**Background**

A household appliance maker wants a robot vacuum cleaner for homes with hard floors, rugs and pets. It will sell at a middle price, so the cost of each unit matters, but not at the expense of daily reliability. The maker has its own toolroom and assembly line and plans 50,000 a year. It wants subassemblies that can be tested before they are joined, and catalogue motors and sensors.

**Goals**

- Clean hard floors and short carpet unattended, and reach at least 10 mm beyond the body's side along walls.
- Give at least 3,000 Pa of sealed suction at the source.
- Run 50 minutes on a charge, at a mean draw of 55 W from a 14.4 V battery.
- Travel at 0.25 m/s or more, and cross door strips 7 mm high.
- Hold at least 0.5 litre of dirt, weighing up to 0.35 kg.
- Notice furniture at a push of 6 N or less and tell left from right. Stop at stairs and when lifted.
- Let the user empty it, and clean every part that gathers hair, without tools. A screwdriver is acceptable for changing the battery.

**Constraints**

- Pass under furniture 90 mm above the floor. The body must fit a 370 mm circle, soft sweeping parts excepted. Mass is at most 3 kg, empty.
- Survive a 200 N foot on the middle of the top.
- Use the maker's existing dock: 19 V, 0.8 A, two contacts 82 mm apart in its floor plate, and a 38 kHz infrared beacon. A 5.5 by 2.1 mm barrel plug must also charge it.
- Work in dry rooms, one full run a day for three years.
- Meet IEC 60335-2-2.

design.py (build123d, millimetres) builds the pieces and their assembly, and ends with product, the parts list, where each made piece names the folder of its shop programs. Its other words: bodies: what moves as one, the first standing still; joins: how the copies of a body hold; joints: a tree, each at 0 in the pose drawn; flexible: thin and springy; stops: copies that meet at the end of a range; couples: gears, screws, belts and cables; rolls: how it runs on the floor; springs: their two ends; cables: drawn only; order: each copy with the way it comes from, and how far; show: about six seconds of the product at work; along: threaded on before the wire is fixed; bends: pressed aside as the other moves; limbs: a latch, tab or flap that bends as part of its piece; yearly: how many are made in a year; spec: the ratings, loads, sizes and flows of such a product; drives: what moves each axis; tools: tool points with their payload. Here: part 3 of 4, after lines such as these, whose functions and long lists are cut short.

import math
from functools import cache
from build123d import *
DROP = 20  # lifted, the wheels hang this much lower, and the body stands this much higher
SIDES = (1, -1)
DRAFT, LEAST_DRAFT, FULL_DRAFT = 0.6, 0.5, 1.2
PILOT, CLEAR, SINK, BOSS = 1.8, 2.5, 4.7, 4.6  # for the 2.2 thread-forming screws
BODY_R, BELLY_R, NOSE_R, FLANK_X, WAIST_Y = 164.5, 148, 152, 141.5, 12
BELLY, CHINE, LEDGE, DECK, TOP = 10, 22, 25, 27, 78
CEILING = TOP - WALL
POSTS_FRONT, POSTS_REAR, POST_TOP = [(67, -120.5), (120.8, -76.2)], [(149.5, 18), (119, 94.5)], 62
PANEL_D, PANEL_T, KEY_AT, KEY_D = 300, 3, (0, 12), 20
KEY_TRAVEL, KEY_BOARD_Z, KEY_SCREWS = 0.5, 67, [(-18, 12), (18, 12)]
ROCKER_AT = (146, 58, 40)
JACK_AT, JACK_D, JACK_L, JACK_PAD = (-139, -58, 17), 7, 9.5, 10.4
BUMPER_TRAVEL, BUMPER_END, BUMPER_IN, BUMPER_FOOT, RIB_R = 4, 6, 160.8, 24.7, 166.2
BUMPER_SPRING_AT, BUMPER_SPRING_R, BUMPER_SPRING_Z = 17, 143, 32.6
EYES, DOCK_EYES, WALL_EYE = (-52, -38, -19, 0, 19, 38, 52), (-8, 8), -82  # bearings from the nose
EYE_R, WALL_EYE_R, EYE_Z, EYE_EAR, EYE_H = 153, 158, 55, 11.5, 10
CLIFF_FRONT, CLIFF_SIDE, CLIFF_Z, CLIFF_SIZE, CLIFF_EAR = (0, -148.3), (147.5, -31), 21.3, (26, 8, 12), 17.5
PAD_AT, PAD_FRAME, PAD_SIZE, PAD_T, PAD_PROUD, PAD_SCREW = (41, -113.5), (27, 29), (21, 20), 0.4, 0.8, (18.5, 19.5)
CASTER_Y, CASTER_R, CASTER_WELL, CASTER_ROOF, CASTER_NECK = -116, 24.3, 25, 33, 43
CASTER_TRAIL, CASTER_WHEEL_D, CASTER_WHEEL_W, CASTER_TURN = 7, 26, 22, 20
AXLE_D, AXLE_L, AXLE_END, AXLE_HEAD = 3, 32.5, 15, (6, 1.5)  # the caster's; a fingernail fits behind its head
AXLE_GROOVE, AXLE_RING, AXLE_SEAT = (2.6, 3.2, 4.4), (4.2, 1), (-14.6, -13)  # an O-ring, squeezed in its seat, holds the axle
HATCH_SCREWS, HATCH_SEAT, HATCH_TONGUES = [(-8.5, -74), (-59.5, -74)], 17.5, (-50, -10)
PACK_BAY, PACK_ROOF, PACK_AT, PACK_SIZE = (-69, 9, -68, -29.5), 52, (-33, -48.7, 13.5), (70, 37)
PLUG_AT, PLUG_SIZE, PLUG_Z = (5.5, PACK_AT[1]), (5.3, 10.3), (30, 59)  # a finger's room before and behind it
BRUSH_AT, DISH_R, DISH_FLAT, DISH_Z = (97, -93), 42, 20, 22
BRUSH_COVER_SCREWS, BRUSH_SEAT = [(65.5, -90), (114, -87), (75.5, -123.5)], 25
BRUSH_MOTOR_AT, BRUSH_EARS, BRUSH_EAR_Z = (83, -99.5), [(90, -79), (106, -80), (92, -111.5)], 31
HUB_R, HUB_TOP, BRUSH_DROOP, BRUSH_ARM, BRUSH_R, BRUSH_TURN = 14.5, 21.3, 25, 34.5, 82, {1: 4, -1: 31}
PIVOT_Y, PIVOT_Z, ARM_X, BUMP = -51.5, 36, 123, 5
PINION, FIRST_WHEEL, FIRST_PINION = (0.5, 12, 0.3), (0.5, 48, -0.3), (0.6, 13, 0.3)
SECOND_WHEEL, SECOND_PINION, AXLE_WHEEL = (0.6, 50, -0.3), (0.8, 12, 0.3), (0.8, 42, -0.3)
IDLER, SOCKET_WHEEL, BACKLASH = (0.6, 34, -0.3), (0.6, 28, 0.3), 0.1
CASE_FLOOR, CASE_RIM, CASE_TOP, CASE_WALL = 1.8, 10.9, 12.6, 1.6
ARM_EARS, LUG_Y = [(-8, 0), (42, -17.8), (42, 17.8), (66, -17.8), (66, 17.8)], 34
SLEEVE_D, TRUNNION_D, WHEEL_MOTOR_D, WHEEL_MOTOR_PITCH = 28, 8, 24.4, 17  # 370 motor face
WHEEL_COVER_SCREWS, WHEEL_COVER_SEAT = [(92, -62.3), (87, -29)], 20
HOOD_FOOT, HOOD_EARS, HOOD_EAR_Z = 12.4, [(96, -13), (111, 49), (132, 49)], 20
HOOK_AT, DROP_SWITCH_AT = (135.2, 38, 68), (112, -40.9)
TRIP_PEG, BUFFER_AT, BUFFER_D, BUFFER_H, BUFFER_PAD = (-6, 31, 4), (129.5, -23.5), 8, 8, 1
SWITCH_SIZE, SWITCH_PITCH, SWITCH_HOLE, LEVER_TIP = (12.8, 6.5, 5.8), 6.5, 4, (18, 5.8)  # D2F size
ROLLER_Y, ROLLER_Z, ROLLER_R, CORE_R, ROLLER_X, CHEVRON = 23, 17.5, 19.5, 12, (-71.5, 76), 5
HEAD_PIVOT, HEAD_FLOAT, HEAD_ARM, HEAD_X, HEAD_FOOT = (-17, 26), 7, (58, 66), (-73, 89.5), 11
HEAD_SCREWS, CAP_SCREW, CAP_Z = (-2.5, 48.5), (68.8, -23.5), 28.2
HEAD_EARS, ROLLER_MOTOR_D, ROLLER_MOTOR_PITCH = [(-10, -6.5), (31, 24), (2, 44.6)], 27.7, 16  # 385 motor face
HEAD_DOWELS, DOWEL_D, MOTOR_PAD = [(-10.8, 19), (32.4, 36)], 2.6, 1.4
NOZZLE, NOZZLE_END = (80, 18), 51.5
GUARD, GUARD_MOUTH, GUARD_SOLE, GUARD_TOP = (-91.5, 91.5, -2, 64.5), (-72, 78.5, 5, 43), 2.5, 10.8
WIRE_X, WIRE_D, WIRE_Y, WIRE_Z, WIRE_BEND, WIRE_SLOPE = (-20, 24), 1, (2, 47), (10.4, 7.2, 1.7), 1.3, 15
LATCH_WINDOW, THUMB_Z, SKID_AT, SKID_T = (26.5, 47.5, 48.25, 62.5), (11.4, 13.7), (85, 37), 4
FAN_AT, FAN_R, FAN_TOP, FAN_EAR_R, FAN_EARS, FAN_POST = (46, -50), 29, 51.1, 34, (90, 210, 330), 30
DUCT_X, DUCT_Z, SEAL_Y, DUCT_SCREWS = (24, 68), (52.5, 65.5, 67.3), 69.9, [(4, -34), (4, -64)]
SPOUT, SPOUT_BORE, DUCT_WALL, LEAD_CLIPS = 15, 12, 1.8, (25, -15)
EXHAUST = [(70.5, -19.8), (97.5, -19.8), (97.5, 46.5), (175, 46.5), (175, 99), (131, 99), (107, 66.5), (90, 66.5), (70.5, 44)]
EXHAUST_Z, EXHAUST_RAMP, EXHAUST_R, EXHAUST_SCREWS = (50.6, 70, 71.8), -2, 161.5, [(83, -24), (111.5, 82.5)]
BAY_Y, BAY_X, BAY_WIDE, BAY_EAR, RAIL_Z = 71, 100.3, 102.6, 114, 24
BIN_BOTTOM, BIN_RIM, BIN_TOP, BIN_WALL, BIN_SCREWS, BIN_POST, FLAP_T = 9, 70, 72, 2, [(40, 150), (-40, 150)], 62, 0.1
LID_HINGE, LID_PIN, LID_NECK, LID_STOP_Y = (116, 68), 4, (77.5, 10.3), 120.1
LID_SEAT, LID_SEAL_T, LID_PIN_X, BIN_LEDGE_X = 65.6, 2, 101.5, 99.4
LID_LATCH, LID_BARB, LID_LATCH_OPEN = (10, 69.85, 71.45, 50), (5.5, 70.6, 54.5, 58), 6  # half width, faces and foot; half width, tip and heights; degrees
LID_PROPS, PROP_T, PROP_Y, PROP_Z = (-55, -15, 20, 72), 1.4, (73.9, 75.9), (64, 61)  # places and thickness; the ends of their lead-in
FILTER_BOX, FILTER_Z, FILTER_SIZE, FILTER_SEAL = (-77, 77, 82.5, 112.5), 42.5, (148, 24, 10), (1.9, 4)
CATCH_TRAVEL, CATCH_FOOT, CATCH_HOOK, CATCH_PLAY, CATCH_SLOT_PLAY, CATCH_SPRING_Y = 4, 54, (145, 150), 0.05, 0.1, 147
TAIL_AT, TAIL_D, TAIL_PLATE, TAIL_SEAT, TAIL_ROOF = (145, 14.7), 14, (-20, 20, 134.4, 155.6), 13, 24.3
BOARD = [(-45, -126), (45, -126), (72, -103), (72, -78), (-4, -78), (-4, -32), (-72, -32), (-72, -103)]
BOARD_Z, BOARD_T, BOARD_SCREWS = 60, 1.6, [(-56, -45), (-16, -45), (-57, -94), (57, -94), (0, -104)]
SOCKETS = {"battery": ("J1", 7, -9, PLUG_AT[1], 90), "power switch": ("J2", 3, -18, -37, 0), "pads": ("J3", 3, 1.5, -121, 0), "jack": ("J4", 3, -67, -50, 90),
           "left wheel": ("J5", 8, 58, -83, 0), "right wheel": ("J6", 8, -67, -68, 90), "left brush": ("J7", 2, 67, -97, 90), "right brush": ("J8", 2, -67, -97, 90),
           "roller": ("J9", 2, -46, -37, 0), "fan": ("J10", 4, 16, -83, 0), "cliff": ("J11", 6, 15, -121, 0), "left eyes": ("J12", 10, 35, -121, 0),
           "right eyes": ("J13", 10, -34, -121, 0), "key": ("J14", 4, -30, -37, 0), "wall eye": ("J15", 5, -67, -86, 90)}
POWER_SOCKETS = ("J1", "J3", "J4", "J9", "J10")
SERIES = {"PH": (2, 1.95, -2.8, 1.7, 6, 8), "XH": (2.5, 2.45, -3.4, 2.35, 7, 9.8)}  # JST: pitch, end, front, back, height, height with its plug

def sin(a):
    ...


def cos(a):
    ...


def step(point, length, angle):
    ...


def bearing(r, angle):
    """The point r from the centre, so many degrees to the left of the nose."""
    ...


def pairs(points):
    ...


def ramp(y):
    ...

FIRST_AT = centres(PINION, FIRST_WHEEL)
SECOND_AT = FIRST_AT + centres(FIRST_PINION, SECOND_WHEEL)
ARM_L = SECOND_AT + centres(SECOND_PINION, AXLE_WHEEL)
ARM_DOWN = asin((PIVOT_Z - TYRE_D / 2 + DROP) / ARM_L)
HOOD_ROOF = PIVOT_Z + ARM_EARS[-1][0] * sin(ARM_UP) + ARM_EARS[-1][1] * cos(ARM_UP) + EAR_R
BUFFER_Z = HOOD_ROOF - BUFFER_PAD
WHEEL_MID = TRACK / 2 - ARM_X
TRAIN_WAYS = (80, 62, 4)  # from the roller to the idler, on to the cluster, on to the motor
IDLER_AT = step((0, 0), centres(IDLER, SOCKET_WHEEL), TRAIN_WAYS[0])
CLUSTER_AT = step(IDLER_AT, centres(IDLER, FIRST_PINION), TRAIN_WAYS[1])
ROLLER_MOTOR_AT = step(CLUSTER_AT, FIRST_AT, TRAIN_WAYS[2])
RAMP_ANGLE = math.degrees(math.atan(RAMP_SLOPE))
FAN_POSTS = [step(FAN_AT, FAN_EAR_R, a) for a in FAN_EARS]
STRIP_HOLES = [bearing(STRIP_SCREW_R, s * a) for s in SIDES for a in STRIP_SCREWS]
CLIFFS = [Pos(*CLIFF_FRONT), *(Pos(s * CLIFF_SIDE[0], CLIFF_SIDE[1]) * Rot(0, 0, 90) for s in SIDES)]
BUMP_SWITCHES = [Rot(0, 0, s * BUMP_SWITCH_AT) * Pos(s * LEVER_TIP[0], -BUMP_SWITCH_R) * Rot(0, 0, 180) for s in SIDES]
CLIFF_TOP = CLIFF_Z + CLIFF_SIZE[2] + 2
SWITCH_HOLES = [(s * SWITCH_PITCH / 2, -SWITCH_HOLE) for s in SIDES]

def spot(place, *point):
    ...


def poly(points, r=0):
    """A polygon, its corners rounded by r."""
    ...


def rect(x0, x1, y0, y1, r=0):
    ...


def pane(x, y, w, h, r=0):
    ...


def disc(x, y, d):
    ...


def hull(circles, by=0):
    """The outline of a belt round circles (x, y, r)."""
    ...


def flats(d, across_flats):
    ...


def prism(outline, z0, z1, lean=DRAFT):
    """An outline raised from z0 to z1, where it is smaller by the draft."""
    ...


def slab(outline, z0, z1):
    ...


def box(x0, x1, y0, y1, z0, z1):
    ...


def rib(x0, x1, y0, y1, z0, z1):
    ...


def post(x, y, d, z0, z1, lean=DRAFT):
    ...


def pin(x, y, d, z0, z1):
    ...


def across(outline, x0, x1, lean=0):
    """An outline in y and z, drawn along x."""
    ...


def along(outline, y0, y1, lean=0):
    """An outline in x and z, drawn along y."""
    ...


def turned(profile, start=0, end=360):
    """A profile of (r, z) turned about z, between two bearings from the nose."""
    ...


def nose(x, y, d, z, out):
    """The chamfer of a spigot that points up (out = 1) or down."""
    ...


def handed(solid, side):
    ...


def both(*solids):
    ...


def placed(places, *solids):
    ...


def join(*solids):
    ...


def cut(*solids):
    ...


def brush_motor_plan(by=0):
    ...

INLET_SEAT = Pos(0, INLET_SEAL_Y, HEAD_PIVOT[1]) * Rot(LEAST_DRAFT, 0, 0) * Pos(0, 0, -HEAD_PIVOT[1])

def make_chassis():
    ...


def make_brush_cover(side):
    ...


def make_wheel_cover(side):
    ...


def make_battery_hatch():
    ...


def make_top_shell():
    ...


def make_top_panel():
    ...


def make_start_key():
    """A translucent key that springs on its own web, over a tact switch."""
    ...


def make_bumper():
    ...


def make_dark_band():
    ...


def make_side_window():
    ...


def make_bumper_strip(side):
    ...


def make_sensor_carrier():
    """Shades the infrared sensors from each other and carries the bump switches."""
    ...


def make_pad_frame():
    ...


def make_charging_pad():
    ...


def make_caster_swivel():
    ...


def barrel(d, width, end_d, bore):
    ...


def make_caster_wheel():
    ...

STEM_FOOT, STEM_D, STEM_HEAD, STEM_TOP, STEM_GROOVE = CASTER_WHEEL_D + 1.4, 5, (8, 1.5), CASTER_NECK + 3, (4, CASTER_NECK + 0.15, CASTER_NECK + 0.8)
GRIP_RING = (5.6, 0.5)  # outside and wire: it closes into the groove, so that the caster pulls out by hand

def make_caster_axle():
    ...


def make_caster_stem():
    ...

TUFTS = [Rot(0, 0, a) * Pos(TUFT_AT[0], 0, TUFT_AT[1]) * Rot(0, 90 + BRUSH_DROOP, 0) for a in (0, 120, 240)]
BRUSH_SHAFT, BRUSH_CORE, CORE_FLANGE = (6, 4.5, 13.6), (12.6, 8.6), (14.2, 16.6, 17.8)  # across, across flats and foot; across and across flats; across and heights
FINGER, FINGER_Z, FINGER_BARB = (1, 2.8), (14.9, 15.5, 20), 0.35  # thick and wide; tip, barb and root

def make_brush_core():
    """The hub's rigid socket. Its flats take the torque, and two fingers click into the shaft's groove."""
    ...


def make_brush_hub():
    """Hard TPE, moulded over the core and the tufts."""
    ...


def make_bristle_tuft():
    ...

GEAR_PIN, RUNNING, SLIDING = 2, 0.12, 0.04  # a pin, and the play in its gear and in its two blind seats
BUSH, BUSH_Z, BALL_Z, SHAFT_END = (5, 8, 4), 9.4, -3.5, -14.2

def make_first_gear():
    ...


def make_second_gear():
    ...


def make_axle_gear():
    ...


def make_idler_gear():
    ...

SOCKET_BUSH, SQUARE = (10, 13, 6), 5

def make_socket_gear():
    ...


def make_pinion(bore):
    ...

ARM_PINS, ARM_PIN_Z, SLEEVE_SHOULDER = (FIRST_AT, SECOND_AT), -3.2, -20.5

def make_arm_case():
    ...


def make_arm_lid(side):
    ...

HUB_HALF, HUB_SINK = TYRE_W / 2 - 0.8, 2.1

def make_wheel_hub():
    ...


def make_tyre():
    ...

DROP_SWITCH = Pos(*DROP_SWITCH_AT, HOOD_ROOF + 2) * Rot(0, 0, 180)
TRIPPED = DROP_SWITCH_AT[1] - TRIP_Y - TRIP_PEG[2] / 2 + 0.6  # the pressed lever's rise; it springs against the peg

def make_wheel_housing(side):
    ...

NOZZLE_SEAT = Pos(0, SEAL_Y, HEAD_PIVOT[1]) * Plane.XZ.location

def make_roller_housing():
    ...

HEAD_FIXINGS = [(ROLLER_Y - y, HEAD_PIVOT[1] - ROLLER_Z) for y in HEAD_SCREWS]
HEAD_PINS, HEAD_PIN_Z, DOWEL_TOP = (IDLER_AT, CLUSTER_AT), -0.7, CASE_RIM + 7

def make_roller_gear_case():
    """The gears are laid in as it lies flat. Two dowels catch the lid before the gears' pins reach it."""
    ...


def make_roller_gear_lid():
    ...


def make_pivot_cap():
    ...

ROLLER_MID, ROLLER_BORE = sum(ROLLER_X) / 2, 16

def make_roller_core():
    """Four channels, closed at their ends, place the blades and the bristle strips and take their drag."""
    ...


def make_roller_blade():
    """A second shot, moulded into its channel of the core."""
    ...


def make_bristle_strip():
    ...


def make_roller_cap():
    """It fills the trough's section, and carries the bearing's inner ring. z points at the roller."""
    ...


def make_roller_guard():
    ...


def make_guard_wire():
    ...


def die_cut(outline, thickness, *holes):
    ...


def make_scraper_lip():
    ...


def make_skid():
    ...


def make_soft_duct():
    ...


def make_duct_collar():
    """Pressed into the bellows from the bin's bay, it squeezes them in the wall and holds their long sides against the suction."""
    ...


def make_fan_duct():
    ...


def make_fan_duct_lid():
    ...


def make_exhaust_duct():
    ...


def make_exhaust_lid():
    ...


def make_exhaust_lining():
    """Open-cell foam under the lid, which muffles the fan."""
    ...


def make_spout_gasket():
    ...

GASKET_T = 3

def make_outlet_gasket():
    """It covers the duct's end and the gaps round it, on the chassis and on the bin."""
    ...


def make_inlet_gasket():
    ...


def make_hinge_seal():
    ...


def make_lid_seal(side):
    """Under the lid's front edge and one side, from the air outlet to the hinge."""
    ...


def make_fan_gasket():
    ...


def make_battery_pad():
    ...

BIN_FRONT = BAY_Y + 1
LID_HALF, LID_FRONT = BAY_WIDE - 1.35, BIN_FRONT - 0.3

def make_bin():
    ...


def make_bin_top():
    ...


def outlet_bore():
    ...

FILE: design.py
def filter_room(by=0):
    x0, x1, y0, y1 = FILTER_BOX
    return prism(rect(x0 + 1.6 - by, x1 - 1.6 + by, y0 + 1.6 - by, y1 - 1.6 + by, 1), FILTER_Z - 1, LID_HINGE[1] - 1, LEAST_DRAFT)


def latch_eye():
    half, _, low, high = LID_BARB
    return box(-half - 0.6, half + 0.6, BAY_Y - 5, LID_FRONT - 0.1, low - 0.2, high + 1.5)


def lid_prop(x):
    z, back = LID_HINGE[1], FILTER_BOX[2] + 1
    side = poly([(PROP_Y[0], z), *zip(PROP_Y, PROP_Z), (back, PROP_Z[1]), (back, z)])
    return across(side, x - PROP_T, x + PROP_T) & rib(x - PROP_T / 2, x + PROP_T / 2, PROP_Y[0], back, z, PROP_Z[1])


def make_bin_lid():
    y, z = LID_HINGE
    wide, narrow, front, neck = LID_HALF, LID_NECK[0], LID_FRONT, y - LID_NECK[1]
    (half, face, back, foot), middle = LID_LATCH, sum(FILTER_BOX[2:]) / 2
    with BuildPart() as lid:
        join(slab(poly([(-wide, front), (wide, front), (wide, neck), (narrow, neck), (narrow, y), (-narrow, y), (-narrow, neck), (-wide, neck)]), z - 1, z + 1))
        join(across(disc(y, z, LID_PIN), -LID_PIN_X, LID_PIN_X), prism(rect(*FILTER_BOX, 2.5), FILTER_Z, z, -LEAST_DRAFT), prism(rect(*DUCT_X, front, FILTER_BOX[2] + 1), z + 1, DUCT_Z[0]))
        # webs carry the pins' load into the filter's box
        join(*both(rib(narrow - 2.4, narrow, neck, y + 0.6, z, z - 7)), *(rib(x - 0.8, x + 0.8, FILTER_BOX[3] - 1, y, z, z - 5) for x in (-66, -33, 0, 33, 66)))
        # ribs drop behind the bin's front wall and prop it against the suction
        join(*(lid_prop(x) for x in LID_PROPS))
        cut(filter_room(), outlet_bore())
        join(*(rib(x - 0.9, x + 0.9, v, v + 3, z, FILTER_Z + FILTER_SIZE[2]) for x in (-60, -20, 15, 71) for v in (FILTER_BOX[2] + 1, FILTER_BOX[3] - 4)))
        # a rib that meets the tab of a filter put in upside down, and a latch with a finger lip, whose eye drops over the bin's barb
        join(rib(-0.9, 0.9, middle - 4, middle + 4, z, FILTER_Z + FILTER_SIZE[2] + 0.5))
        leaf = poly([(face - 1.7, foot), (back - 0.8, foot), (back - 0.15, foot + 1.4), (back, z - 1), (front + 1, z - 1), (front + 1, z + 1), (face + 0.8, z + 1), (face, z), (face, foot + 2.4), (face - 1.7, foot + 1.4)])
        join(across(leaf, -half, half))
        cut(latch_eye())
    return lid.part


def catch_room():
    return prism(rect(-15, 15, 142, 152, 1), CATCH_FOOT - 1, BIN_RIM - 1.8)


def make_bin_catch():
    y0, y1 = CATCH_HOOK
    with BuildPart() as catch:
        join(rib(-16.65, 16.65, 140.35, 153.6, CATCH_FOOT, BIN_RIM), *both(rib(14.4, 16.65, 150, 161, CATCH_FOOT, BIN_RIM)), box(-16, 16, 150, 161, CATCH_FOOT, CATCH_FOOT + 2),
             slab(rect(-12.6, 12.6, 150, BODY_R - 0.6, 2), CATCH_FOOT, CATCH_FOOT + 2))
        cut(catch_room())
        join(across(poly([(y0, BIN_RIM - 1), (y1, BIN_RIM - 1), (y1 - 0.06, CEILING - 0.4), (y1 - 0.9, CEILING - 0.4), (y0 + 0.03, BIN_TOP - 0.2)]), -7, 7) & rib(-6, 6, 140, 160, BIN_RIM - 1, TOP),
             post(0, CATCH_SPRING_Y, 4.2, BIN_RIM - 1, BIN_RIM - 8))
        cut(post(0, CATCH_SPRING_Y, 1.9, BIN_RIM - 8, BIN_RIM + 0.5))
    return catch.part


def make_inlet_flap():
    return die_cut(pane(0, 0, NOZZLE[0] + 2, NOZZLE[1] + 4, 3), FLAP_T)


def make_tail_wheel():
    with BuildPart() as wheel:
        join(barrel(TAIL_D, 11.8, 12, 0))
        cut(*(turned([(0, s), (4.4, s), (4.5, s * 5.9), (0, s * 5.9)]) for s in SIDES))
        join(*(post(0, 0, 3.15, 0, s * 9.5, LEAST_DRAFT) for s in SIDES))
    return wheel.part


def make_tail_plate():
    with BuildPart() as plate:
        join(slab(rect(*TAIL_PLATE, 3), TAIL_SEAT - 1.5, TAIL_SEAT))
        cut(slab(pane(0, TAIL_AT[0], 12.6, TAIL_D + 1, 1), 0, TAIL_SEAT))
    return plate.part


# Boards
KEY_BOARD, KEY_LEAD = (46, 40), (-8, -17)


def make_main_board():
    return die_cut(poly(BOARD), BOARD_T, *(disc(x, y, 2.7) for x, y in BOARD_SCREWS))


def make_key_board():
    return die_cut(pane(0, 0, *KEY_BOARD), BOARD_T, *(disc(x - KEY_AT[0], y - KEY_AT[1], 2.7) for x, y in KEY_SCREWS))


def make_spring(d, wire, length):
    with BuildPart() as spring:
        with BuildSketch():
            Circle(d / 2)
            Circle(d / 2 - wire, mode=Mode.SUBTRACT)
        extrude(amount=length)
    return spring.part


# Bought parts
def make_screw(d, length, head, high, point):
    with BuildPart() as screw:
        join(turned([(0, -length), (d * 0.11 if point > 1 else d / 2 - point, -length), (d / 2, point - length), (d / 2, 0), (head / 2, 0), (head / 2, high * 0.55), (head * 0.32, high), (0, high)]))
        cut(*(prism(pane(0, 0, w, h), high, high * 0.45, 8) for w, h in ((head * 0.55, 0.6), (0.6, head * 0.55))))
    return screw.part


def make_ring(bore, d, width):
    with BuildPart() as ring:
        join(turned(rect(bore / 2, d / 2, 0, width)))
    return ring.part


def make_dowel(d, length):
    with BuildPart() as dowel:
        Cylinder(d / 2, length, align=(Align.CENTER, Align.CENTER, Align.MIN))
        chamfer(dowel.edges().filter_by(GeomType.CIRCLE), d / 10)
    return dowel.part


def make_grip_ring():
    d, wire = GRIP_RING
    with BuildPart() as ring:
        join(turned(disc((d - wire) / 2, wire / 2, wire), 35, 325))
    return ring.part


def make_can_motor(d, length, boss, shaft, thread, pitch):
    with BuildPart() as motor:
        join(turned([(0, 1.6), (boss / 2, 1.6), (boss / 2, 0), (d / 2 - 0.8, 0), (d / 2, -0.8), (d / 2, 0.5 - length), (d / 2 - 0.5, -length), (4, -length), (4, -length - 1.5), (0, -length - 1.5)]))
        join(*(box(s * 9 - 0.25, s * 9 + 0.25, -1.2, 1.2, -length - 2.5, -length) for s in SIDES))
        cut(pin(0, 0, shaft + 0.06, -length - 2, 2), pin(0, 0, d * 0.62, 4.5 - length, -4.5), *(pin(0, s * pitch / 2, thread, -4, 0) for s in SIDES))
    return motor.part


def make_armature(d, length, shaft, magnet, pad=0):
    with BuildPart() as rotor:
        join(pin(0, 0, shaft, -length - (6.5 if magnet else 2), 7.5 + pad), pin(0, 0, d * 0.6, 4.7 - length, -4.7))
        if magnet:
            join(pin(0, 0, magnet, -length - 7, -length - 4.7))
    return rotor.part


def make_encoder_board(length):
    with BuildPart() as board:
        join(slab(hull([(0, 0, 11.5), (10, 0, 7)]), -length - 3.7, -length - 2.5), box(11.5, 16.5, -6, 6, -length - 7.7, -length - 3.7), *(box(-2, 2, s * 8.5 - 0.8, s * 8.5 + 0.8, -length - 6.7, -length - 3.7) for s in SIDES))
        cut(pin(0, 0, 4, -length - 4, -length))
    return board.part


def make_brush_gearmotor(side):
    foot, top = BRUSH_SEAT + 1, BRUSH_EAR_Z + 5
    with BuildPart() as unit:
        join(slab(hull([(*BRUSH_AT, 10.5), (*BRUSH_MOTOR_AT, 11.5)]), foot, top), slab(brush_motor_plan(), BRUSH_EAR_Z, BRUSH_EAR_Z + 2), pin(*BRUSH_MOTOR_AT, 24.4, top, top + 11.5), pin(*BRUSH_MOTOR_AT, 7, top, top + 12.5))
        cut(*(pin(x, y, CLEAR, foot, top) for x, y in BRUSH_EARS), *(pin(x, y, 5.4, a, b) for x, y in BRUSH_EARS for a, b in ((foot, BRUSH_EAR_Z), (BRUSH_EAR_Z + 2, top))))
        cut(pin(*BRUSH_AT, BRUSH_SHAFT[0] + 0.08, foot, top - 1.5), pin(*BRUSH_AT, 18.4, foot + 2, foot + 6))
    return handed(unit.part, side)


def make_brush_shaft():
    d, flat, foot = BRUSH_SHAFT
    barb, groove = FINGER_Z[1], d / 2 - FINGER_BARB - 0.05
    with BuildPart() as shaft:
        join(pin(0, 0, d, HUB_TOP, BRUSH_EAR_Z + 3), slab(flats(d, flat), foot, HUB_TOP), pin(0, 0, 18, BRUSH_SEAT + 3.1, BRUSH_SEAT + 6.9))
        cut(turned([(d / 2 + 0.1, barb - 0.75), (d / 2 + 0.1, barb + 1.5), (groove, barb + 0.4), (groove, barb - 0.4)]), nose(0, 0, d, foot, -1))
    return shaft.part


def make_fan():
    low, wall = FAN_TOP - SPOUT, (SPOUT - SPOUT_BORE) / 2
    with BuildPart() as fan:
        join(pin(0, 0, 2 * FAN_R, low, FAN_TOP), box(FAN_R - SPOUT, FAN_R, 0, FAN_R, low, FAN_TOP), pin(0, 0, 36, low - 5, low), pin(0, 0, 28, 17, low))
        join(*placed([Rot(0, 0, a) for a in FAN_EARS], slab(hull([(FAN_EAR_R, 0, 4.8), (20, 0, 7)]), FAN_POST + 2.5, FAN_POST + 4.5), box(20, FAN_R - 0.5, -5, 5, FAN_POST + 4.5, low)))
        cut(pin(0, 0, 2 * FAN_R - 3, low + 1.5, FAN_TOP - 1.5), box(FAN_R - SPOUT + wall, FAN_R - wall, 0, FAN_R, low + wall, FAN_TOP - wall), pin(0, 0, 26, FAN_TOP - 2, FAN_TOP),
            pin(0, 0, 3.06, 19, low + 2), pin(0, 0, 16.4, 20.8, low - 3.8), *(pin(*step((0, 0), FAN_EAR_R, a), 6.4, FAN_POST, low) for a in FAN_EARS))
    return fan.part


def make_impeller():
    low = FAN_TOP - 13
    with BuildPart() as rotor:
        join(pin(0, 0, 3, 19.5, low), pin(0, 0, 16, 21, low - 6), turned([(0, low), (23, low), (23, low + 1.2), (6, low + 1.2), (2.5, low + 7), (0, low + 7)]))
        join(*placed([Rot(0, 0, a) for a in range(0, 360, 40)], slab(poly([(8.4, -0.8), (14.2, -5.7), (17.6, -13.4), (18.5, -13), (15, -5), (9, 0)]), low + 1, FAN_TOP - 2.5)))
    return rotor.part

def make_arm_buffer():
    with BuildPart() as buffer:
        join(turned([(0, 0), (BUFFER_D / 2, 0), (BUFFER_D * 0.42, -BUFFER_H), (0, -BUFFER_H)]))
    return buffer.part


def make_grommet():
    with BuildPart() as grommet:
        join(turned([(2.3, 0), (4.4, 0), (4.4, 2.5), (3.2, 2.5), (3.2, 4.5), (4.4, 4.5), (4.4, 7), (2.3, 7)]))
    return grommet.part


def make_battery():
    length, size = PACK_SIZE
    with BuildPart() as pack:
        join(across(pane(0, size / 2, size, size, size / 4), -length / 2, length / 2))
    return pack.part


def make_battery_plug():
    """Its socket snaps into the roof of the pack's bay, so that the pack is unplugged through the hatch."""
    w, h = PLUG_SIZE
    with BuildPart() as plug:
        join(slab(pane(0, 0, w, h), *PLUG_Z), slab(pane(0, 0, w, h + 3), PACK_ROOF + 2, PACK_ROOF + 3),
             *(across(poly([(s * (h / 2 - 0.1), PACK_ROOF - 0.1), (s * (h / 2 + 0.7), PACK_ROOF - 0.1), (s * (h / 2 - 0.1), PACK_ROOF - 4)]), -1.5, 1.5) for s in SIDES))
        cut(*(box(-w, w, s * (h / 2 - 0.9) - 0.4, s * (h / 2 - 0.9) + 0.4, PACK_ROOF - 5, PACK_ROOF + 1.8) for s in SIDES))
    return plug.part


def make_filter_seal():
    w, h, _ = FILTER_SIZE
    thick, high = FILTER_SEAL
    return die_cut(pane(0, 0, w + 2 * thick, h + 2 * thick, 1.6), high, pane(0, 0, w, h, 1))


def make_filter():
    w, h, depth = FILTER_SIZE
    with BuildPart() as cassette:
        join(slab(pane(0, 0, w, h, 1), 0, depth), box(-8, 8, -0.7, 0.7, -6, 0), across(pane(0, -7, 4, 2.4, 1), -8, 8))
        cut(*(along(poly([(x - 1.3, z), (x + 1.3, z), (x, 5 + (5 - z) * 0.6)]), 2 - h / 2, h / 2 - 2) for k in range(-17, 18) for x, z in ((4 * k - 1, 0), (4 * k + 1, depth))))
        join(*both(box(4.5, 8, -h / 2, h / 2, 0, 2)))  # two bars of the frame carry the tab
    return cassette.part


def make_cliff_sensor():
    w, d, h = CLIFF_SIZE
    with BuildPart() as sensor:
        join(slab(pane(0, 0, w, d, 1.5), 0, h), slab(rect(-w / 2, CLIFF_EAR + 3, -d / 2, d / 2, 1.5), h, h + 2))
        cut(pin(CLIFF_EAR, 0, CLEAR, h, h + 2), *(slab(pane(s * 5.5, 0, 8, 5, 1), 0, 0.6) for s in SIDES))
    return sensor.part


def make_eye(lenses):
    """It looks along -y, and hangs by its ear from z = 0."""
    with BuildPart() as sensor:
        join(box(-5.5, 5.5, 1.5, 8, -EYE_H, 0), slab(rect(-3, 3, 5, EYE_EAR + 2.8, 2), -2, 0), *(along(disc(x, -EYE_H / 2, 4.4), 2, 0, 12) for x in lenses))
        cut(pin(0, EYE_EAR, CLEAR, -2, 0))
    return sensor.part


def lever_root():
    return box(0.7 - SWITCH_SIZE[0] / 2, 1.3 - SWITCH_SIZE[0] / 2, -3, 0, 1, SWITCH_SIZE[2] - 1)


def make_microswitch():
    w, d, h = SWITCH_SIZE
    with BuildPart() as switch:
        join(box(-w / 2, w / 2, -d, 0, 0, h), *(box(x - 0.4, x + 0.4, -d - 1.5, -d, 2.4, 3.4) for x in (-5, 0, 5)))
        cut(lever_root(), *(pin(x, y, 2, 0, h) for x, y in SWITCH_HOLES))
    return switch.part


def make_lever(rise):
    x, root = LEVER_TIP[0], -SWITCH_SIZE[0] / 2
    with BuildPart() as lever:
        join(slab(poly([(root, 0), (root + 2, 0), (root + 2, 0.3), (x + 1, rise - 0.3), (x + 1, rise), (root + 1.8, 0.6), (root, 0.6)]), 1, SWITCH_SIZE[2] - 1), lever_root())
    return lever.part


def make_rocker_switch():
    with BuildPart() as switch:
        join(box(-4.2, 4.2, -6.7, 6.7, -9, 0), slab(pane(0, 0, 10.5, 15, 1), 0, 1.5), across(poly([(-5, 1.5), (5, 1.5), (5, 3.8), (0, 2.4), (-5, 2)]), -3.2, 3.2),
             *(across(poly([(s * 6.6, -2.5), (s * 7.25, -2.5), (s * 6.6, -6.5)]), -2, 2) for s in SIDES), *(box(-1.8, 1.8, s * 2.5 - 0.3, s * 2.5 + 0.3, -13, -9) for s in SIDES))
        cut(*(box(-5, 5, s * 5.6 - 0.4, s * 5.6 + 0.4, -7, -0.5) for s in SIDES))
    return switch.part


def make_jack():
    """For a 5.5 x 2.1 barrel plug."""
    r = JACK_D / 2 - 0.05
    with BuildPart() as jack:
        join(turned([(0, -0.8), (1, -0.8), (1, -8.5), (2.85, -8.5), (2.85, 0), (r, 0), (r, -2.9), (r + 0.8, -2.9), (r + 0.8, -3.9), (r, -3.9), (r, -JACK_L), (0, -JACK_L)]), *(box(s * 2 - 0.2, s * 2 + 0.2, -1, 1, -12, -JACK_L) for s in SIDES))
    return jack.part


def make_socket(series, ways):
    """A JST header with its plug."""
    pitch, end, front, back, height, top = SERIES[series]
    half = pitch * (ways - 1) / 2
    with BuildPart() as socket:
        join(box(-half - end, half + end, front, back, 0, height), box(0.1 - half - end, half + end - 0.1, front + 0.5, back - 0.4, height, top))
        cut(*(slab(pane(k * pitch - half, 0, 1.4, 1.8), top - 1, top) for k in range(ways)))
    return socket.part


def make_tact_switch():
    with BuildPart() as switch:
        join(box(-3, 3, -3, 3, 0, 3.5), pin(0, 0, 3.5, 3.5, 5))
    return switch.part


# Places
UP = Pos(0, 0, DROP)
FLIP = Rot(180, 0, 0)
NAME = {1: "left", -1: "right"}
ARM = {s: UP * Plane((s * ARM_X, PIVOT_Y, PIVOT_Z), (0, cos(ARM_DOWN), -sin(ARM_DOWN)), (s, 0, 0)).location for s in SIDES}
AXLE = {s: ARM[s] * Pos(ARM_L, 0) for s in SIDES}
ROLLER = UP * Pos(0, ROLLER_Y, ROLLER_Z)
HEAD = ROLLER * Plane((HEAD_X[0], 0, 0), (0, -1, 0), (-1, 0, 0)).location
ROLLER_CAP = HEAD * Pos(0, 0, HEAD_X[0] - ROLLER_X[1] - 1)
ROLLER_PINION = HEAD * Pos(*ROLLER_MOTOR_AT)
ROLLER_MOTOR = ROLLER_PINION * Pos(0, 0, -MOTOR_PAD)
CASTER = UP * Pos(0, CASTER_Y) * Rot(0, 0, CASTER_TURN)
CASTER_AXLE = CASTER * Pos(0, -CASTER_TRAIL, CASTER_WHEEL_D / 2) * Rot(0, 90, 0)
BRUSH = {s: UP * Pos(s * BRUSH_AT[0], BRUSH_AT[1]) * Rot(0, 0, BRUSH_TURN[s]) for s in SIDES}
PAD = {s: UP * Pos(s * PAD_AT[0], PAD_AT[1]) for s in SIDES}
FAN = UP * Pos(*FAN_AT)
EYE = {**{a: UP * Rot(0, 0, a) * Pos(0, -EYE_R, EYE_Z) for a in (*EYES, *DOCK_EYES)}, WALL_EYE: UP * Rot(0, 0, WALL_EYE) * Pos(0, -WALL_EYE_R, EYE_Z - EYE_H) * Rot(0, 180, 0)}
OVER = Pos(0, 0, SWITCH_SIZE[2]) * Rot(0, 180, 0)  # a switch turned over, with its lever the other way
DROP_SWITCHES = [UP * DROP_SWITCH * OVER, UP * Pos(-2 * DROP_SWITCH_AT[0], 0) * DROP_SWITCH]
NOSE_SWITCHES = [UP * Pos(0, 0, POST_TOP + 2) * place * turn for place, turn in zip(BUMP_SWITCHES, (Pos(), OVER))]
KEY = UP * Pos(*KEY_AT, KEY_BOARD_Z)
WHEEL_MOTOR_L, ROLLER_MOTOR_L = 30.8, 38


def at(x, y, z):
    return x, y, z + DROP


def meshed(gear, turn, way, other):
    """How far the other gear is turned, if it lies that way from this one."""
    return way + 180 - (180 - (way - turn) * gear[1]) / other[1]


SECOND_TURN = meshed(AXLE_WHEEL, 0, 180, SECOND_PINION)
FIRST_TURN = meshed(SECOND_WHEEL, SECOND_TURN, 180, FIRST_PINION)
PINION_TURN = meshed(FIRST_WHEEL, FIRST_TURN, 180, PINION)
IDLER_TURN = meshed(SOCKET_WHEEL, 0, TRAIN_WAYS[0], IDLER)
CLUSTER_TURN = meshed(IDLER, IDLER_TURN, TRAIN_WAYS[1], FIRST_PINION)
ROLLER_PINION_TURN = meshed(FIRST_WHEEL, CLUSTER_TURN, TRAIN_WAYS[2], PINION)

# Springs: outside diameter, wire, coils, free length; and their ends.
# A wheel spring holds its tyre down with 7 N; the rest of the weight, 4 to 6 N a side, rests on the arm's rubber buffer
WHEEL_SPRING, BUMPER_SPRING, CATCH_SPRING = (6, 0.7, 57, 50), (6, 0.45, 8, 21.5), (6, 0.55, 20, 53)
WHEEL_SPRING_ENDS = {s: (at(s * HOOK_AT[0], PIVOT_Y + LUG_Y * sin(ARM_DOWN) + 3.7, PIVOT_Z + LUG_Y * cos(ARM_DOWN)), at(s * HOOK_AT[0], HOOK_AT[1] - 3, HOOK_AT[2])) for s in SIDES}
BUMPER_SPRING_ENDS = {s: tuple(at(*bearing(r, s * BUMPER_SPRING_AT), BUMPER_SPRING_Z) for r in (BUMPER_SPRING_R, BUMPER_IN)) for s in SIDES}
CATCH_SPRING_ENDS = (at(0, CATCH_SPRING_Y, TAIL_ROOF), at(0, CATCH_SPRING_Y, BIN_RIM - 1.8))


def between(a, b):
    return Plane(a, z_dir=Vector(b) - Vector(a)).location


def make_wheel_spring():
    return make_spring(*WHEEL_SPRING[:2], math.dist(*WHEEL_SPRING_ENDS[1]))


def make_bumper_spring():
    return make_spring(*BUMPER_SPRING[:2], math.dist(*BUMPER_SPRING_ENDS[1]))


def make_catch_spring():
    return make_spring(*CATCH_SPRING[:2], math.dist(*CATCH_SPRING_ENDS))


def from_above(points, z):
    return [UP * Pos(x, y, z) for x, y in points]


def from_below(points, z):
    return [place * FLIP for place in from_above(points, z)]


def switch_screws(places, z):
    return from_above([spot(place, *hole)[:2] for place in places for hole in SWITCH_HOLES], z + SWITCH_SIZE[2])


# Screws, by kind and by what they hold. The motors' screws come with a captive washer and a dry nylon patch, since liquid thread locker
# cracks ABS; 0.25 N m on M3 and 0.15 N m on M2.5 put 14 MPa on the cases
WASHER_T = 0.5
WHEEL_WASHERS = {s: [ARM[s] * Pos(0, t * WHEEL_MOTOR_PITCH / 2, CASE_FLOOR) for t in SIDES] for s in SIDES}
ROLLER_WASHERS = [ROLLER_PINION * Pos(0, t * ROLLER_MOTOR_PITCH / 2, CASE_FLOOR) for t in SIDES]
SCREWS = {
    "Small screw": {
        "strip": from_below(STRIP_HOLES, BUMPER_FOOT - 1.1), "hatch": from_below(HATCH_SCREWS, HATCH_SEAT - 1.6),
        "brush covers": from_below(pairs(BRUSH_COVER_SCREWS), BRUSH_SEAT - 1.6), "wheel covers": from_below(pairs(WHEEL_COVER_SCREWS), WHEEL_COVER_SEAT - 1.6),
        **{f"{NAME[s]} gearmotor": from_above([(s * x, y) for x, y in BRUSH_EARS], BRUSH_EAR_Z + 2) for s in SIDES},
        **{f"{NAME[s]} arm lid": [ARM[s] * Pos(x, y, CASE_TOP) for x, y in ARM_EARS] for s in SIDES},
        "gear lid": [HEAD * Pos(x, y, CASE_TOP) for x, y in HEAD_EARS], "gear case": [HEAD * Pos(x, y, CASE_FLOOR) for x, y in HEAD_FIXINGS],
        "pivot caps": from_above(pairs([CAP_SCREW]), CAP_Z + 2), "pads": [PAD[s] * Pos(0, PAD_SCREW[0], PAD_SCREW[1] + 2) for s in SIDES],
        "cliff sensors": [UP * place * Pos(CLIFF_EAR, 0, CLIFF_TOP) for place in CLIFFS],
        "eyes": [EYE[a] * Pos(0, EYE_EAR, -2) * FLIP for a in (*EYES, *DOCK_EYES)], "wall eye": [EYE[WALL_EYE] * Pos(0, EYE_EAR, -2) * FLIP],
        "main board": from_above(BOARD_SCREWS, BOARD_Z + BOARD_T), "key board": from_below(KEY_SCREWS, KEY_BOARD_Z), "fan duct": from_above(DUCT_SCREWS, DUCT_Z[2]),
        "exhaust": from_above(EXHAUST_SCREWS, EXHAUST_Z[2])},
    "Fan screw": {"fan": from_above(FAN_POSTS, FAN_POST + 7.5)},
    "Switch screw": {"drop switches": switch_screws(DROP_SWITCHES, HOOD_ROOF + 2), "bump switches": switch_screws(NOSE_SWITCHES, POST_TOP + 2)},
    "Short screw": {"wheel housings": from_above(pairs(HOOD_EARS), HOOD_EAR_Z + 2), "bin top": from_below(BIN_SCREWS, BIN_POST - 2),
                    **{f"{NAME[s]} hub": [AXLE[s] * Pos(0, 0, WHEEL_MID - HUB_HALF + HUB_SINK) * FLIP] for s in SIDES}},
    "Long screw": {"top shell": from_below(pairs(POSTS_FRONT + POSTS_REAR), POST_TOP - 2)},
    "Wheel motor screw": {f"{NAME[s]} motor": [place * Pos(0, 0, WASHER_T) for place in WHEEL_WASHERS[s]] for s in SIDES},
    "Roller motor screw": {"roller motor": [place * Pos(0, 0, WASHER_T) for place in ROLLER_WASHERS]}}


def screw_places(kind):
    return [place for places in SCREWS[kind].values() for place in places]


def screws(*jobs):
    return [f"{kind}-{k}" for kind, sets in SCREWS.items() for k, job in enumerate((job for job, places in sets.items() for _ in places), 1) if job in jobs]


def socket_kind(reference, ways, *_):
    return "XH" if reference in POWER_SOCKETS else "PH", ways


def socket_places(*kind):
    return [UP * Pos(*socket[2:4], BOARD_Z + BOARD_T) * Rot(0, 0, socket[4]) for socket in SOCKETS.values() if socket_kind(*socket) == kind]


SOCKET_KINDS = [socket_kind(*socket) for socket in SOCKETS.values()]
SOCKET_COPIES = {socket[0]: "Socket {} {} way-{}".format(*SOCKET_KINDS[k], SOCKET_KINDS[:k + 1].count(SOCKET_KINDS[k])) for k, socket in enumerate(SOCKETS.values())}

if __name__ == "__main__":
    def copies(piece, places):
        return [place * piece for place in places]

    arms, axles = list(ARM.values()), list(AXLE.values())
    wheel_rotors = [arm * Rot(0, 0, PINION_TURN) for arm in arms]
    assembly = Compound(children=[
        UP * make_chassis(),  # Chassis-1
        UP * make_top_shell(),  # Top shell-1
        UP * Pos(0, 0, TOP) * make_top_panel(),  # Top panel-1
        KEY * Pos(0, 0, BOARD_T) * make_start_key(),  # Start key-1
        KEY * make_key_board(),  # Key board-1
        KEY * Pos(0, 0, BOARD_T) * make_tact_switch(),  # Tact switch-1
        UP * make_bumper(),  # Bumper-1
        UP * make_dark_band(),  # Dark band-1
        UP * make_side_window(),  # Side window-1
        UP * make_bumper_strip(1),  # Bumper strip left-1
        UP * make_bumper_strip(-1),  # Bumper strip right-1
        *copies(make_bumper_spring(), [between(*BUMPER_SPRING_ENDS[s]) for s in SIDES]),  # Bumper spring
        UP * make_sensor_carrier(),  # Sensor carrier-1
        *copies(make_eye((-2.7, 2.7)), [EYE[a] for a in (*EYES, WALL_EYE)]),  # Proximity sensor
        *copies(make_eye((0,)), [EYE[a] for a in DOCK_EYES]),  # Dock receiver
        *copies(make_cliff_sensor(), [UP * place * Pos(0, 0, CLIFF_Z) for place in CLIFFS]),  # Cliff sensor
        *copies(make_microswitch(), DROP_SWITCHES + NOSE_SWITCHES),  # Microswitch
        *copies(make_lever(TRIPPED), DROP_SWITCHES),  # Drop switch lever
        *copies(make_lever(LEVER_TIP[1]), NOSE_SWITCHES),  # Bump switch lever
        *copies(make_pad_frame(), PAD.values()),  # Pad frame
        *copies(make_charging_pad(), [PAD[s] * Pos(0, 0, ramp(PAD_AT[1]) - PAD_PROUD) * Rot(-RAMP_ANGLE, 0, -90) for s in SIDES]),  # Charging pad
        UP * Pos(*JACK_AT) * Rot(0, -90, 0) * make_jack(),  # Charging socket-1
        UP * Pos(*ROCKER_AT) * Plane.YZ.location * make_rocker_switch(),  # Power switch-1
        UP * make_battery_hatch(),  # Battery hatch-1
        UP * Pos(*PACK_AT) * make_battery(),  # Battery-1
        UP * Pos(*PLUG_AT) * make_battery_plug(),  # Battery plug-1
        UP * Pos(*PACK_AT[:2], PACK_ROOF - 2) * make_battery_pad(),  # Battery pad-1
        UP * Pos(0, 0, BOARD_Z) * make_main_board(),  # Main board-1
        *copies(make_socket("PH", 2), socket_places("PH", 2)),  # Socket PH 2 way
        *copies(make_socket("PH", 3), socket_places("PH", 3)),  # Socket PH 3 way
        *copies(make_socket("PH", 4), socket_places("PH", 4)),  # Socket PH 4 way
        *copies(make_socket("PH", 5), socket_places("PH", 5)),  # Socket PH 5 way
        *copies(make_socket("PH", 6), socket_places("PH", 6)),  # Socket PH 6 way
        *copies(make_socket("PH", 8), socket_places("PH", 8)),  # Socket PH 8 way
        *copies(make_socket("PH", 10), socket_places("PH", 10)),  # Socket PH 10 way
        *copies(make_socket("XH", 2), socket_places("XH", 2)),  # Socket XH 2 way
        *copies(make_socket("XH", 3), socket_places("XH", 3)),  # Socket XH 3 way
        *copies(make_socket("XH", 4), socket_places("XH", 4)),  # Socket XH 4 way
        *copies(make_socket("XH", 7), socket_places("XH", 7)),  # Socket XH 7 way
        CASTER * make_caster_swivel(),  # Caster swivel-1
        CASTER * make_caster_stem(),  # Caster stem-1
        CASTER * Pos(0, 0, STEM_GROOVE[1] + 0.02) * make_grip_ring(),  # Caster clip-1
        CASTER_AXLE * make_caster_wheel(),  # Caster wheel-1
        CASTER_AXLE * Pos(0, 0, AXLE_END - AXLE_L) * make_caster_axle(),  # Caster axle-1
        CASTER_AXLE * Pos(0, 0, AXLE_END - AXLE_L + AXLE_GROOVE[1] + 0.1) * make_ring(AXLE_GROOVE[0] - 0.04, *AXLE_RING),  # Caster ring-1
        UP * make_brush_cover(1),  # Brush cover left-1
        UP * make_brush_cover(-1),  # Brush cover right-1
        UP * make_brush_gearmotor(1),  # Brush gearmotor left-1
        UP * make_brush_gearmotor(-1),  # Brush gearmotor right-1
        BRUSH[1] * make_brush_shaft(),  # Brush shaft left-1
        BRUSH[-1] * make_brush_shaft(),  # Brush shaft right-1
        *copies(make_brush_core(), BRUSH.values()),  # Brush core
        *copies(make_brush_hub(), BRUSH.values()),  # Brush hub
        *copies(make_bristle_tuft(), [BRUSH[s] * tuft for s in SIDES for tuft in TUFTS]),  # Bristle tuft
        UP * make_wheel_cover(1),  # Wheel cover left-1
        UP * make_wheel_cover(-1),  # Wheel cover right-1
        UP * make_wheel_housing(1),  # Wheel housing left-1
        UP * make_wheel_housing(-1),  # Wheel housing right-1
        *copies(make_arm_buffer(), from_above(pairs([BUFFER_AT]), BUFFER_Z)),  # Arm buffer
        *copies(make_wheel_spring(), [between(*WHEEL_SPRING_ENDS[s]) for s in SIDES]),  # Wheel spring
        *copies(make_arm_case(), arms),  # Arm case
        ARM[1] * make_arm_lid(1),  # Arm lid left-1
        ARM[-1] * make_arm_lid(-1),  # Arm lid right-1
        *copies(make_can_motor(WHEEL_MOTOR_D, WHEEL_MOTOR_L, 6.4, 2, 3, WHEEL_MOTOR_PITCH), arms),  # Wheel motor
        *copies(make_encoder_board(WHEEL_MOTOR_L), arms),  # Wheel encoder
        *copies(make_armature(WHEEL_MOTOR_D, WHEEL_MOTOR_L, 2, 14), wheel_rotors),  # Wheel motor rotor
        *copies(make_pinion(2), wheel_rotors),  # Wheel pinion
        *copies(make_first_gear(), [*(arm * Pos(FIRST_AT, 0) * Rot(0, 0, FIRST_TURN) for arm in arms), HEAD * Pos(*CLUSTER_AT) * Rot(0, 0, CLUSTER_TURN)]),  # First gear
        *copies(make_second_gear(), [arm * Pos(SECOND_AT, 0) * Rot(0, 0, SECOND_TURN) for arm in arms]),  # Second gear
        *copies(make_axle_gear(), axles),  # Axle gear
        *copies(make_dowel(GEAR_PIN, 16), [*(arm * Pos(s, 0, ARM_PIN_Z) for arm in arms for s in ARM_PINS), *(HEAD * Pos(x, y, HEAD_PIN_Z) for x, y in HEAD_PINS)]),  # Gear pin
        *copies(make_ring(10.6, 16, 5), [axle * Pos(0, 0, BALL_Z) for axle in axles]),  # Axle bearing outer ring
        *copies(make_ring(8, 10.55, 5), [axle * Pos(0, 0, BALL_Z) for axle in axles]),  # Axle bearing inner ring
        *copies(make_ring(*BUSH), [*(axle * Pos(0, 0, BUSH_Z) for axle in axles), HEAD * Pos(0, 0, CASE_RIM)]),  # Small bush
        *copies(make_wheel_hub(), axles),  # Wheel hub
        *copies(make_tyre(), axles),  # Tyre
        UP * make_roller_housing(),  # Roller housing-1
        *copies(make_pivot_cap(), from_above(pairs([CAP_SCREW]), CAP_Z)),  # Pivot cap
        HEAD * make_roller_gear_case(),  # Roller gear case-1
        HEAD * make_roller_gear_lid(),  # Roller gear lid-1
        HEAD * make_ring(*SOCKET_BUSH),  # Socket bush-1
        HEAD * make_socket_gear(),  # Socket gear-1
        HEAD * Pos(*IDLER_AT) * Rot(0, 0, IDLER_TURN) * make_idler_gear(),  # Idler gear-1
        ROLLER_MOTOR * make_can_motor(ROLLER_MOTOR_D, ROLLER_MOTOR_L, 10, 2.3, 2.5, ROLLER_MOTOR_PITCH),  # Roller motor-1
        ROLLER_MOTOR * make_armature(ROLLER_MOTOR_D, ROLLER_MOTOR_L, 2.3, 0, MOTOR_PAD),  # Roller motor rotor-1
        ROLLER_PINION * Rot(0, 0, ROLLER_PINION_TURN) * make_pinion(2.3),  # Roller pinion-1
        ROLLER * make_roller_core(),  # Roller core-1
        *copies(make_roller_blade(), [ROLLER * Rot(a, 0, 0) for a in (0, 180)]),  # Roller blade
        *copies(make_bristle_strip(), [ROLLER * Rot(a, 0, 0) for a in (90, 270)]),  # Bristle strip
        ROLLER_CAP * make_roller_cap(),  # Roller cap-1
        ROLLER_CAP * Pos(0, 0, 1) * make_ring(8.5, ROLLER_BORE, 5),  # Roller bearing outer ring-1
        ROLLER_CAP * Pos(0, 0, 1) * make_ring(5, 8.45, 5),  # Roller bearing inner ring-1
        UP * make_roller_guard(),  # Roller guard-1
        *copies(make_guard_wire(), [UP * Pos(x, 0) for x in WIRE_X]),  # Guard wire
        UP * make_scraper_lip(),  # Scraper lip-1
        *copies(make_skid(), from_below(pairs([SKID_AT]), GUARD_SOLE)),  # Skid
        UP * NOZZLE_SEAT * make_soft_duct(),  # Soft duct-1
        UP * NOZZLE_SEAT * make_duct_collar(),  # Duct collar-1
        FAN * make_fan(),  # Fan-1
        FAN * make_impeller(),  # Fan impeller-1
        *copies(make_grommet(), from_above(FAN_POSTS, FAN_POST)),  # Fan grommet
        *copies(make_ring(2.7, 6, 0.5), from_above(FAN_POSTS, FAN_POST + 7)),  # Fan washer
        FAN * Pos(0, 0, FAN_TOP) * make_fan_gasket(),  # Fan gasket-1
        UP * make_fan_duct(),  # Fan duct-1
        UP * make_fan_duct_lid(),  # Fan duct lid-1
        UP * make_exhaust_duct(),  # Exhaust duct-1
        UP * make_exhaust_lid(),  # Exhaust lid-1
        UP * Pos(0, 0, EXHAUST_Z[1] - GASKET_T) * make_exhaust_lining(),  # Exhaust lining-1
        UP * Pos(0, EXHAUST[0][1] + 0.2) * Plane.XZ.location * make_spout_gasket(),  # Spout gasket-1
        UP * Pos(0, SEAL_Y + GASKET_T) * Plane.XZ.location * make_outlet_gasket(),  # Outlet gasket-1
        UP * INLET_SEAT * Pos(0, GASKET_T) * Plane.XZ.location * make_inlet_gasket(),  # Inlet gasket-1
        UP * make_bin(),  # Bin-1
        UP * make_bin_top(),  # Bin top-1
        UP * Pos(0, LID_STOP_Y, BIN_RIM + 1) * Rot(DRAFT, 0, 0) * Pos(0, 0, LID_HINGE[1] - BIN_RIM - 1) * Plane.XZ.location * make_hinge_seal(),  # Hinge seal-1
        UP * make_bin_lid(),  # Bin lid-1
        UP * Pos(0, 0, LID_HINGE[1] - 1 - LID_SEAL_T) * make_lid_seal(1),  # Lid seal left-1
        UP * Pos(0, 0, LID_HINGE[1] - 1 - LID_SEAL_T) * make_lid_seal(-1),  # Lid seal right-1
        UP * Pos(0, sum(FILTER_BOX[2:]) / 2, FILTER_Z) * make_filter(),  # Filter-1
        UP * Pos(0, sum(FILTER_BOX[2:]) / 2, FILTER_Z + 2) * make_filter_seal(),  # Filter seal-1
        UP * Pos(0, BIN_FRONT + BIN_WALL, RAIL_Z + BIN_WALL) * Rot(LEAST_DRAFT, 0, 0) * Pos(0, FLAP_T, 1.5) * Plane.XZ.location * make_inlet_flap(),  # Inlet flap-1
        UP * make_bin_catch(),  # Bin catch-1
        between(*CATCH_SPRING_ENDS) * make_catch_spring(),  # Catch spring-1
        UP * Pos(0, *TAIL_AT) * Rot(0, 90, 0) * make_tail_wheel(),  # Tail wheel-1
        UP * make_tail_plate(),  # Tail plate-1
        *copies(make_screw(2.2, 8, 4.2, 1.83, 1.76), screw_places("Small screw")),  # Small screw
        *copies(make_screw(2.2, 13, 4.2, 1.83, 1.76), screw_places("Fan screw")),  # Fan screw
        *copies(make_screw(1.9, 13, 3.6, 1.58, 1.52), screw_places("Switch screw")),  # Switch screw
        *copies(make_screw(2.9, 9.5, 5.5, 2.41, 2.32), screw_places("Short screw")),  # Short screw
        *copies(make_screw(2.9, 13, 5.5, 2.41, 2.32), screw_places("Long screw")),  # Long screw
        *copies(make_screw(3, 5, 5.6, 2.4, 0.36), screw_places("Wheel motor screw")),  # Wheel motor screw
        *copies(make_screw(2.5, 6, 5, 2.1, 0.3), screw_places("Roller motor screw")),  # Roller motor screw
        *copies(make_ring(3.2, 7, WASHER_T), WHEEL_WASHERS[1] + WHEEL_WASHERS[-1]),  # Wheel motor washer
        *copies(make_ring(2.7, 6, WASHER_T), ROLLER_WASHERS),  # Roller motor washer
    ])

WHITE, BLACK, SMOKED, NATURAL = "white plastic", "black plastic", "#3a3b3f plastic", "#e9e6dc plastic"
MADE = {
    "Chassis": ("ABS", WHITE), "Top shell": ("ABS", WHITE), "Start key": ("silicone", "#c9ccd1 plastic"),
    "Bumper": ("ABS", WHITE), "Dark band": ("PC", "#1e1b1c plastic"), "Side window": ("PC", "#221b1c plastic"), "Sensor carrier": ("ABS", BLACK),
    "Pad frame": ("ABS", BLACK), "Charging pad": ("brass C260", "nickel"), "Battery hatch": ("ABS", WHITE), "Battery pad": ("foam", "black foam"),
    "Main board": ("FR4", "green"), "Key board": ("FR4", "green"),
    "Caster swivel": ("acetal (POM)", BLACK), "Caster wheel": ("PA6", BLACK), **dict.fromkeys(("Caster stem", "Caster axle"), ("cold-heading steel C10C", "zinc steel")), "Brush hub": ("TPE", WHITE), "Brush core": ("acetal (POM)", WHITE),
    **{f"{piece} {side}": ("ABS", finish) for piece, finish in (("Bumper strip", WHITE), ("Brush cover", WHITE), ("Wheel cover", WHITE), ("Wheel housing", BLACK), ("Arm lid", BLACK)) for side in NAME.values()},
    "Arm case": ("ABS", BLACK), "Wheel hub": ("ABS", BLACK), "Tyre": ("TPE", "black rubber"),
    **{gear: ("acetal (POM)", NATURAL) for gear in ("Second gear", "Socket gear")}, **{gear: ("PA6", NATURAL) for gear in ("First gear", "Axle gear")}, "Idler gear": ("acetal (POM)", NATURAL),
    "Roller housing": ("ABS", BLACK), "Pivot cap": ("ABS", BLACK), "Roller gear case": ("ABS", BLACK), "Roller gear lid": ("ABS", BLACK), "Roller core": ("ABS", "#2b2b2d plastic"),
    "Roller blade": ("TPE", "#3c3c3e rubber"), "Roller cap": ("ABS", WHITE), "Roller guard": ("ABS", WHITE), "Guard wire": ("stainless steel 304", "stainless steel"),
    "Scraper lip": ("rubber EPDM", "black rubber"), "Skid": ("felt", "black felt"), "Soft duct": ("silicone", "black rubber"),
    **dict.fromkeys(("Duct collar", "Fan duct", "Fan duct lid", "Exhaust duct", "Exhaust lid"), ("ABS", BLACK)),
    **dict.fromkeys(("Fan gasket", "Spout gasket", "Exhaust lining", "Inlet gasket", "Outlet gasket", "Hinge seal", "Lid seal left", "Lid seal right"), ("foam", "black foam")),
    "Bin": ("PC", SMOKED), "Bin top": ("PC", SMOKED), "Bin lid": ("PC", SMOKED), "Bin catch": ("acetal (POM)", BLACK), "Inlet flap": ("PET", "clear"),
    "Tail wheel": ("acetal (POM)", BLACK), "Tail plate": ("PC", SMOKED),
    **{spring: ("spring steel", "steel") for spring in ("Wheel spring", "Bumper spring", "Catch spring")}}


def bought(name, finish, grams, **more):
    return {"bought": name, "finish": finish, "grams": grams, **more}


def motor_threads(d, pitch, apart):
    return [{"male": False, "d": d, "pitch": pitch, "from": [0, s * apart / 2, 0], "to": [0, s * apart / 2, -4]} for s in SIDES]


WHEEL_MOTOR = "DC motor 370, 12 V 5 W 4400 rpm, with magnetic encoder and brass pinion of 12 teeth, module 0.5"

ROLLER_MOTOR_NAME = "DC motor 385, 14.4 V 12 W 11000 rpm, with thermal protector and brass pinion of 12 teeth, module 0.5"
FAN_NAME = "brushless motor with suction fan and driver, 14.4 V 35 W 30000 rpm 3500 Pa"
FILTER_NAME = "HEPA filter cassette 148 x 24 x 10, with mesh, pull tab and foam edge"
SWITCH_NAME = "lever microswitch 30 V 0.1 A"
BOUGHT = {
    "Small screw": {"bought": "TAPPING 2.2x8"}, "Fan screw": {"bought": "TAPPING 2.2x13"}, "Switch screw": {"bought": "TAPPING 1.9x13"},
    "Short screw": {"bought": "TAPPING 2.9x9.5"}, "Long screw": {"bought": "TAPPING 2.9x13"}, "Wheel motor screw": {"bought": "ISO7045 M3x5"}, "Roller motor screw": {"bought": "ISO7045 M2.5x6"},
    "Wheel motor washer": {"bought": "ISO7089 M3"}, "Roller motor washer": {"bought": "ISO7089 M2.5"},
    "Fan washer": {"bought": "ISO7089 M2.5"}, "Gear pin": {"bought": "ISO2338 2x16"}, "Arm buffer": {"bought": "FOOT 8x8"},
    "Caster clip": bought("open wire grip ring 5.6 x 0.5 for a caster stem", "steel", 0.02, material="spring steel", flexible=True),
    "Caster ring": bought("O-ring 2.5 x 1", "black rubber", 0.01, material="rubber", flexible=True),
    **{f"{where} bearing {ring} ring": {"bought": f"BEARING {size}"} for where, size in (("Axle", 688), ("Roller", 625)) for ring in ("outer", "inner")},
    "Small bush": bought("sintered bronze bush 5 x 8 x 4", "bronze", 0.8, material="sintered bronze"), "Socket bush": bought("sintered bronze bush 10 x 13 x 6", "bronze", 2.1, material="sintered bronze"),
    "Wheel pinion": bought(WHEEL_MOTOR, "brass", 1, material="brass C360"), "Roller pinion": bought(ROLLER_MOTOR_NAME, "brass", 1, material="brass C360"),
    "Wheel motor": bought(WHEEL_MOTOR, "zinc steel", 37, threads=motor_threads(3, 0.5, WHEEL_MOTOR_PITCH)), "Wheel motor rotor": bought(WHEEL_MOTOR, "blackened steel", 18), "Wheel encoder": bought(WHEEL_MOTOR, "green plastic", 3),
    "Roller motor": bought(ROLLER_MOTOR_NAME, "zinc steel", 54, threads=motor_threads(2.5, 0.45, ROLLER_MOTOR_PITCH)), "Roller motor rotor": bought(ROLLER_MOTOR_NAME, "steel", 26),
    **{f"Brush {part} {side}": bought(f"DC motor with 40:1 gears for a {side} side brush, 12 V 1.5 W 150 rpm", NATURAL, grams) for part, grams in (("gearmotor", 42), ("shaft", 3)) for side in NAME.values()},
    "Fan": bought(FAN_NAME, BLACK, 85), "Fan impeller": bought(FAN_NAME, "grey plastic", 25), "Fan grommet": bought("rubber grommet 4.6 x 6.4 x 2", "black rubber", 0.3, material="rubber"),
    "Top panel": {"bought": "toughened glass disc 300 x 3 with a 22 hole, white back", "finish": WHITE, "material": "glass"},
    "Battery": bought("Li-ion pack, 4 x 18650, 14.4 V 3500 mAh, with protection board and thermistor", "#2f6fc0 plastic", 205),
    "Battery plug": bought("panel socket with latching plug, 3 way, 10 A a pin", BLACK, 2),
    "Filter": bought(FILTER_NAME, WHITE, 13), "Filter seal": bought(FILTER_NAME, "black foam", 0.5, material="foam"),
    "Bristle tuft": bought("nylon bristle tuft, 0.15 filament", WHITE, 0.5, material="PA6", flexible=True), "Bristle strip": bought("nylon bristle strip, 0.15 filament", "#1c1c1d plastic", 2.5, material="PA6"),
    "Cliff sensor": bought("infrared cliff sensor module 3.3 V", BLACK, 3), "Proximity sensor": bought("infrared proximity sensor module 3.3 V", BLACK, 1.5), "Dock receiver": bought("infrared receiver module 38 kHz 3.3 V", BLACK, 1.5),
    "Microswitch": bought(SWITCH_NAME, BLACK, 0.8), **{f"{job} switch lever": bought(SWITCH_NAME, "stainless steel", 0.2, material="stainless spring steel 301", flexible=True) for job in ("Drop", "Bump")},
    "Power switch": bought("rocker switch KCD11, 6 A", BLACK, 2.5), "Charging socket": bought("DC socket 5.5 x 2.1, 24 V 2 A", "nickel", 2), "Tact switch": bought("tact switch 6 x 6 x 5", BLACK, 0.3),
    **{f"Socket {series} {n} way": bought(f"JST {series} header and plug, {n} way, {3 if series == 'XH' else 2} A a pin", NATURAL, 0.2 * n) for series, n in SOCKET_KINDS}}


def named(piece, *numbers):
    return [f"{piece}-{k}" for k in numbers]


def upto(piece, count):
    return named(piece, *range(1, count + 1))


def hinge(name, on, place, axis, **more):
    return {"name": name, "type": "hinge", "on": on, "moves": name, "at": place, "axis": axis, **more}


def slide(name, on, place, axis, travel, **more):
    return {"name": name, "type": "slide", "on": on, "moves": name, "at": place, "axis": axis, "range": [0, travel], **more}
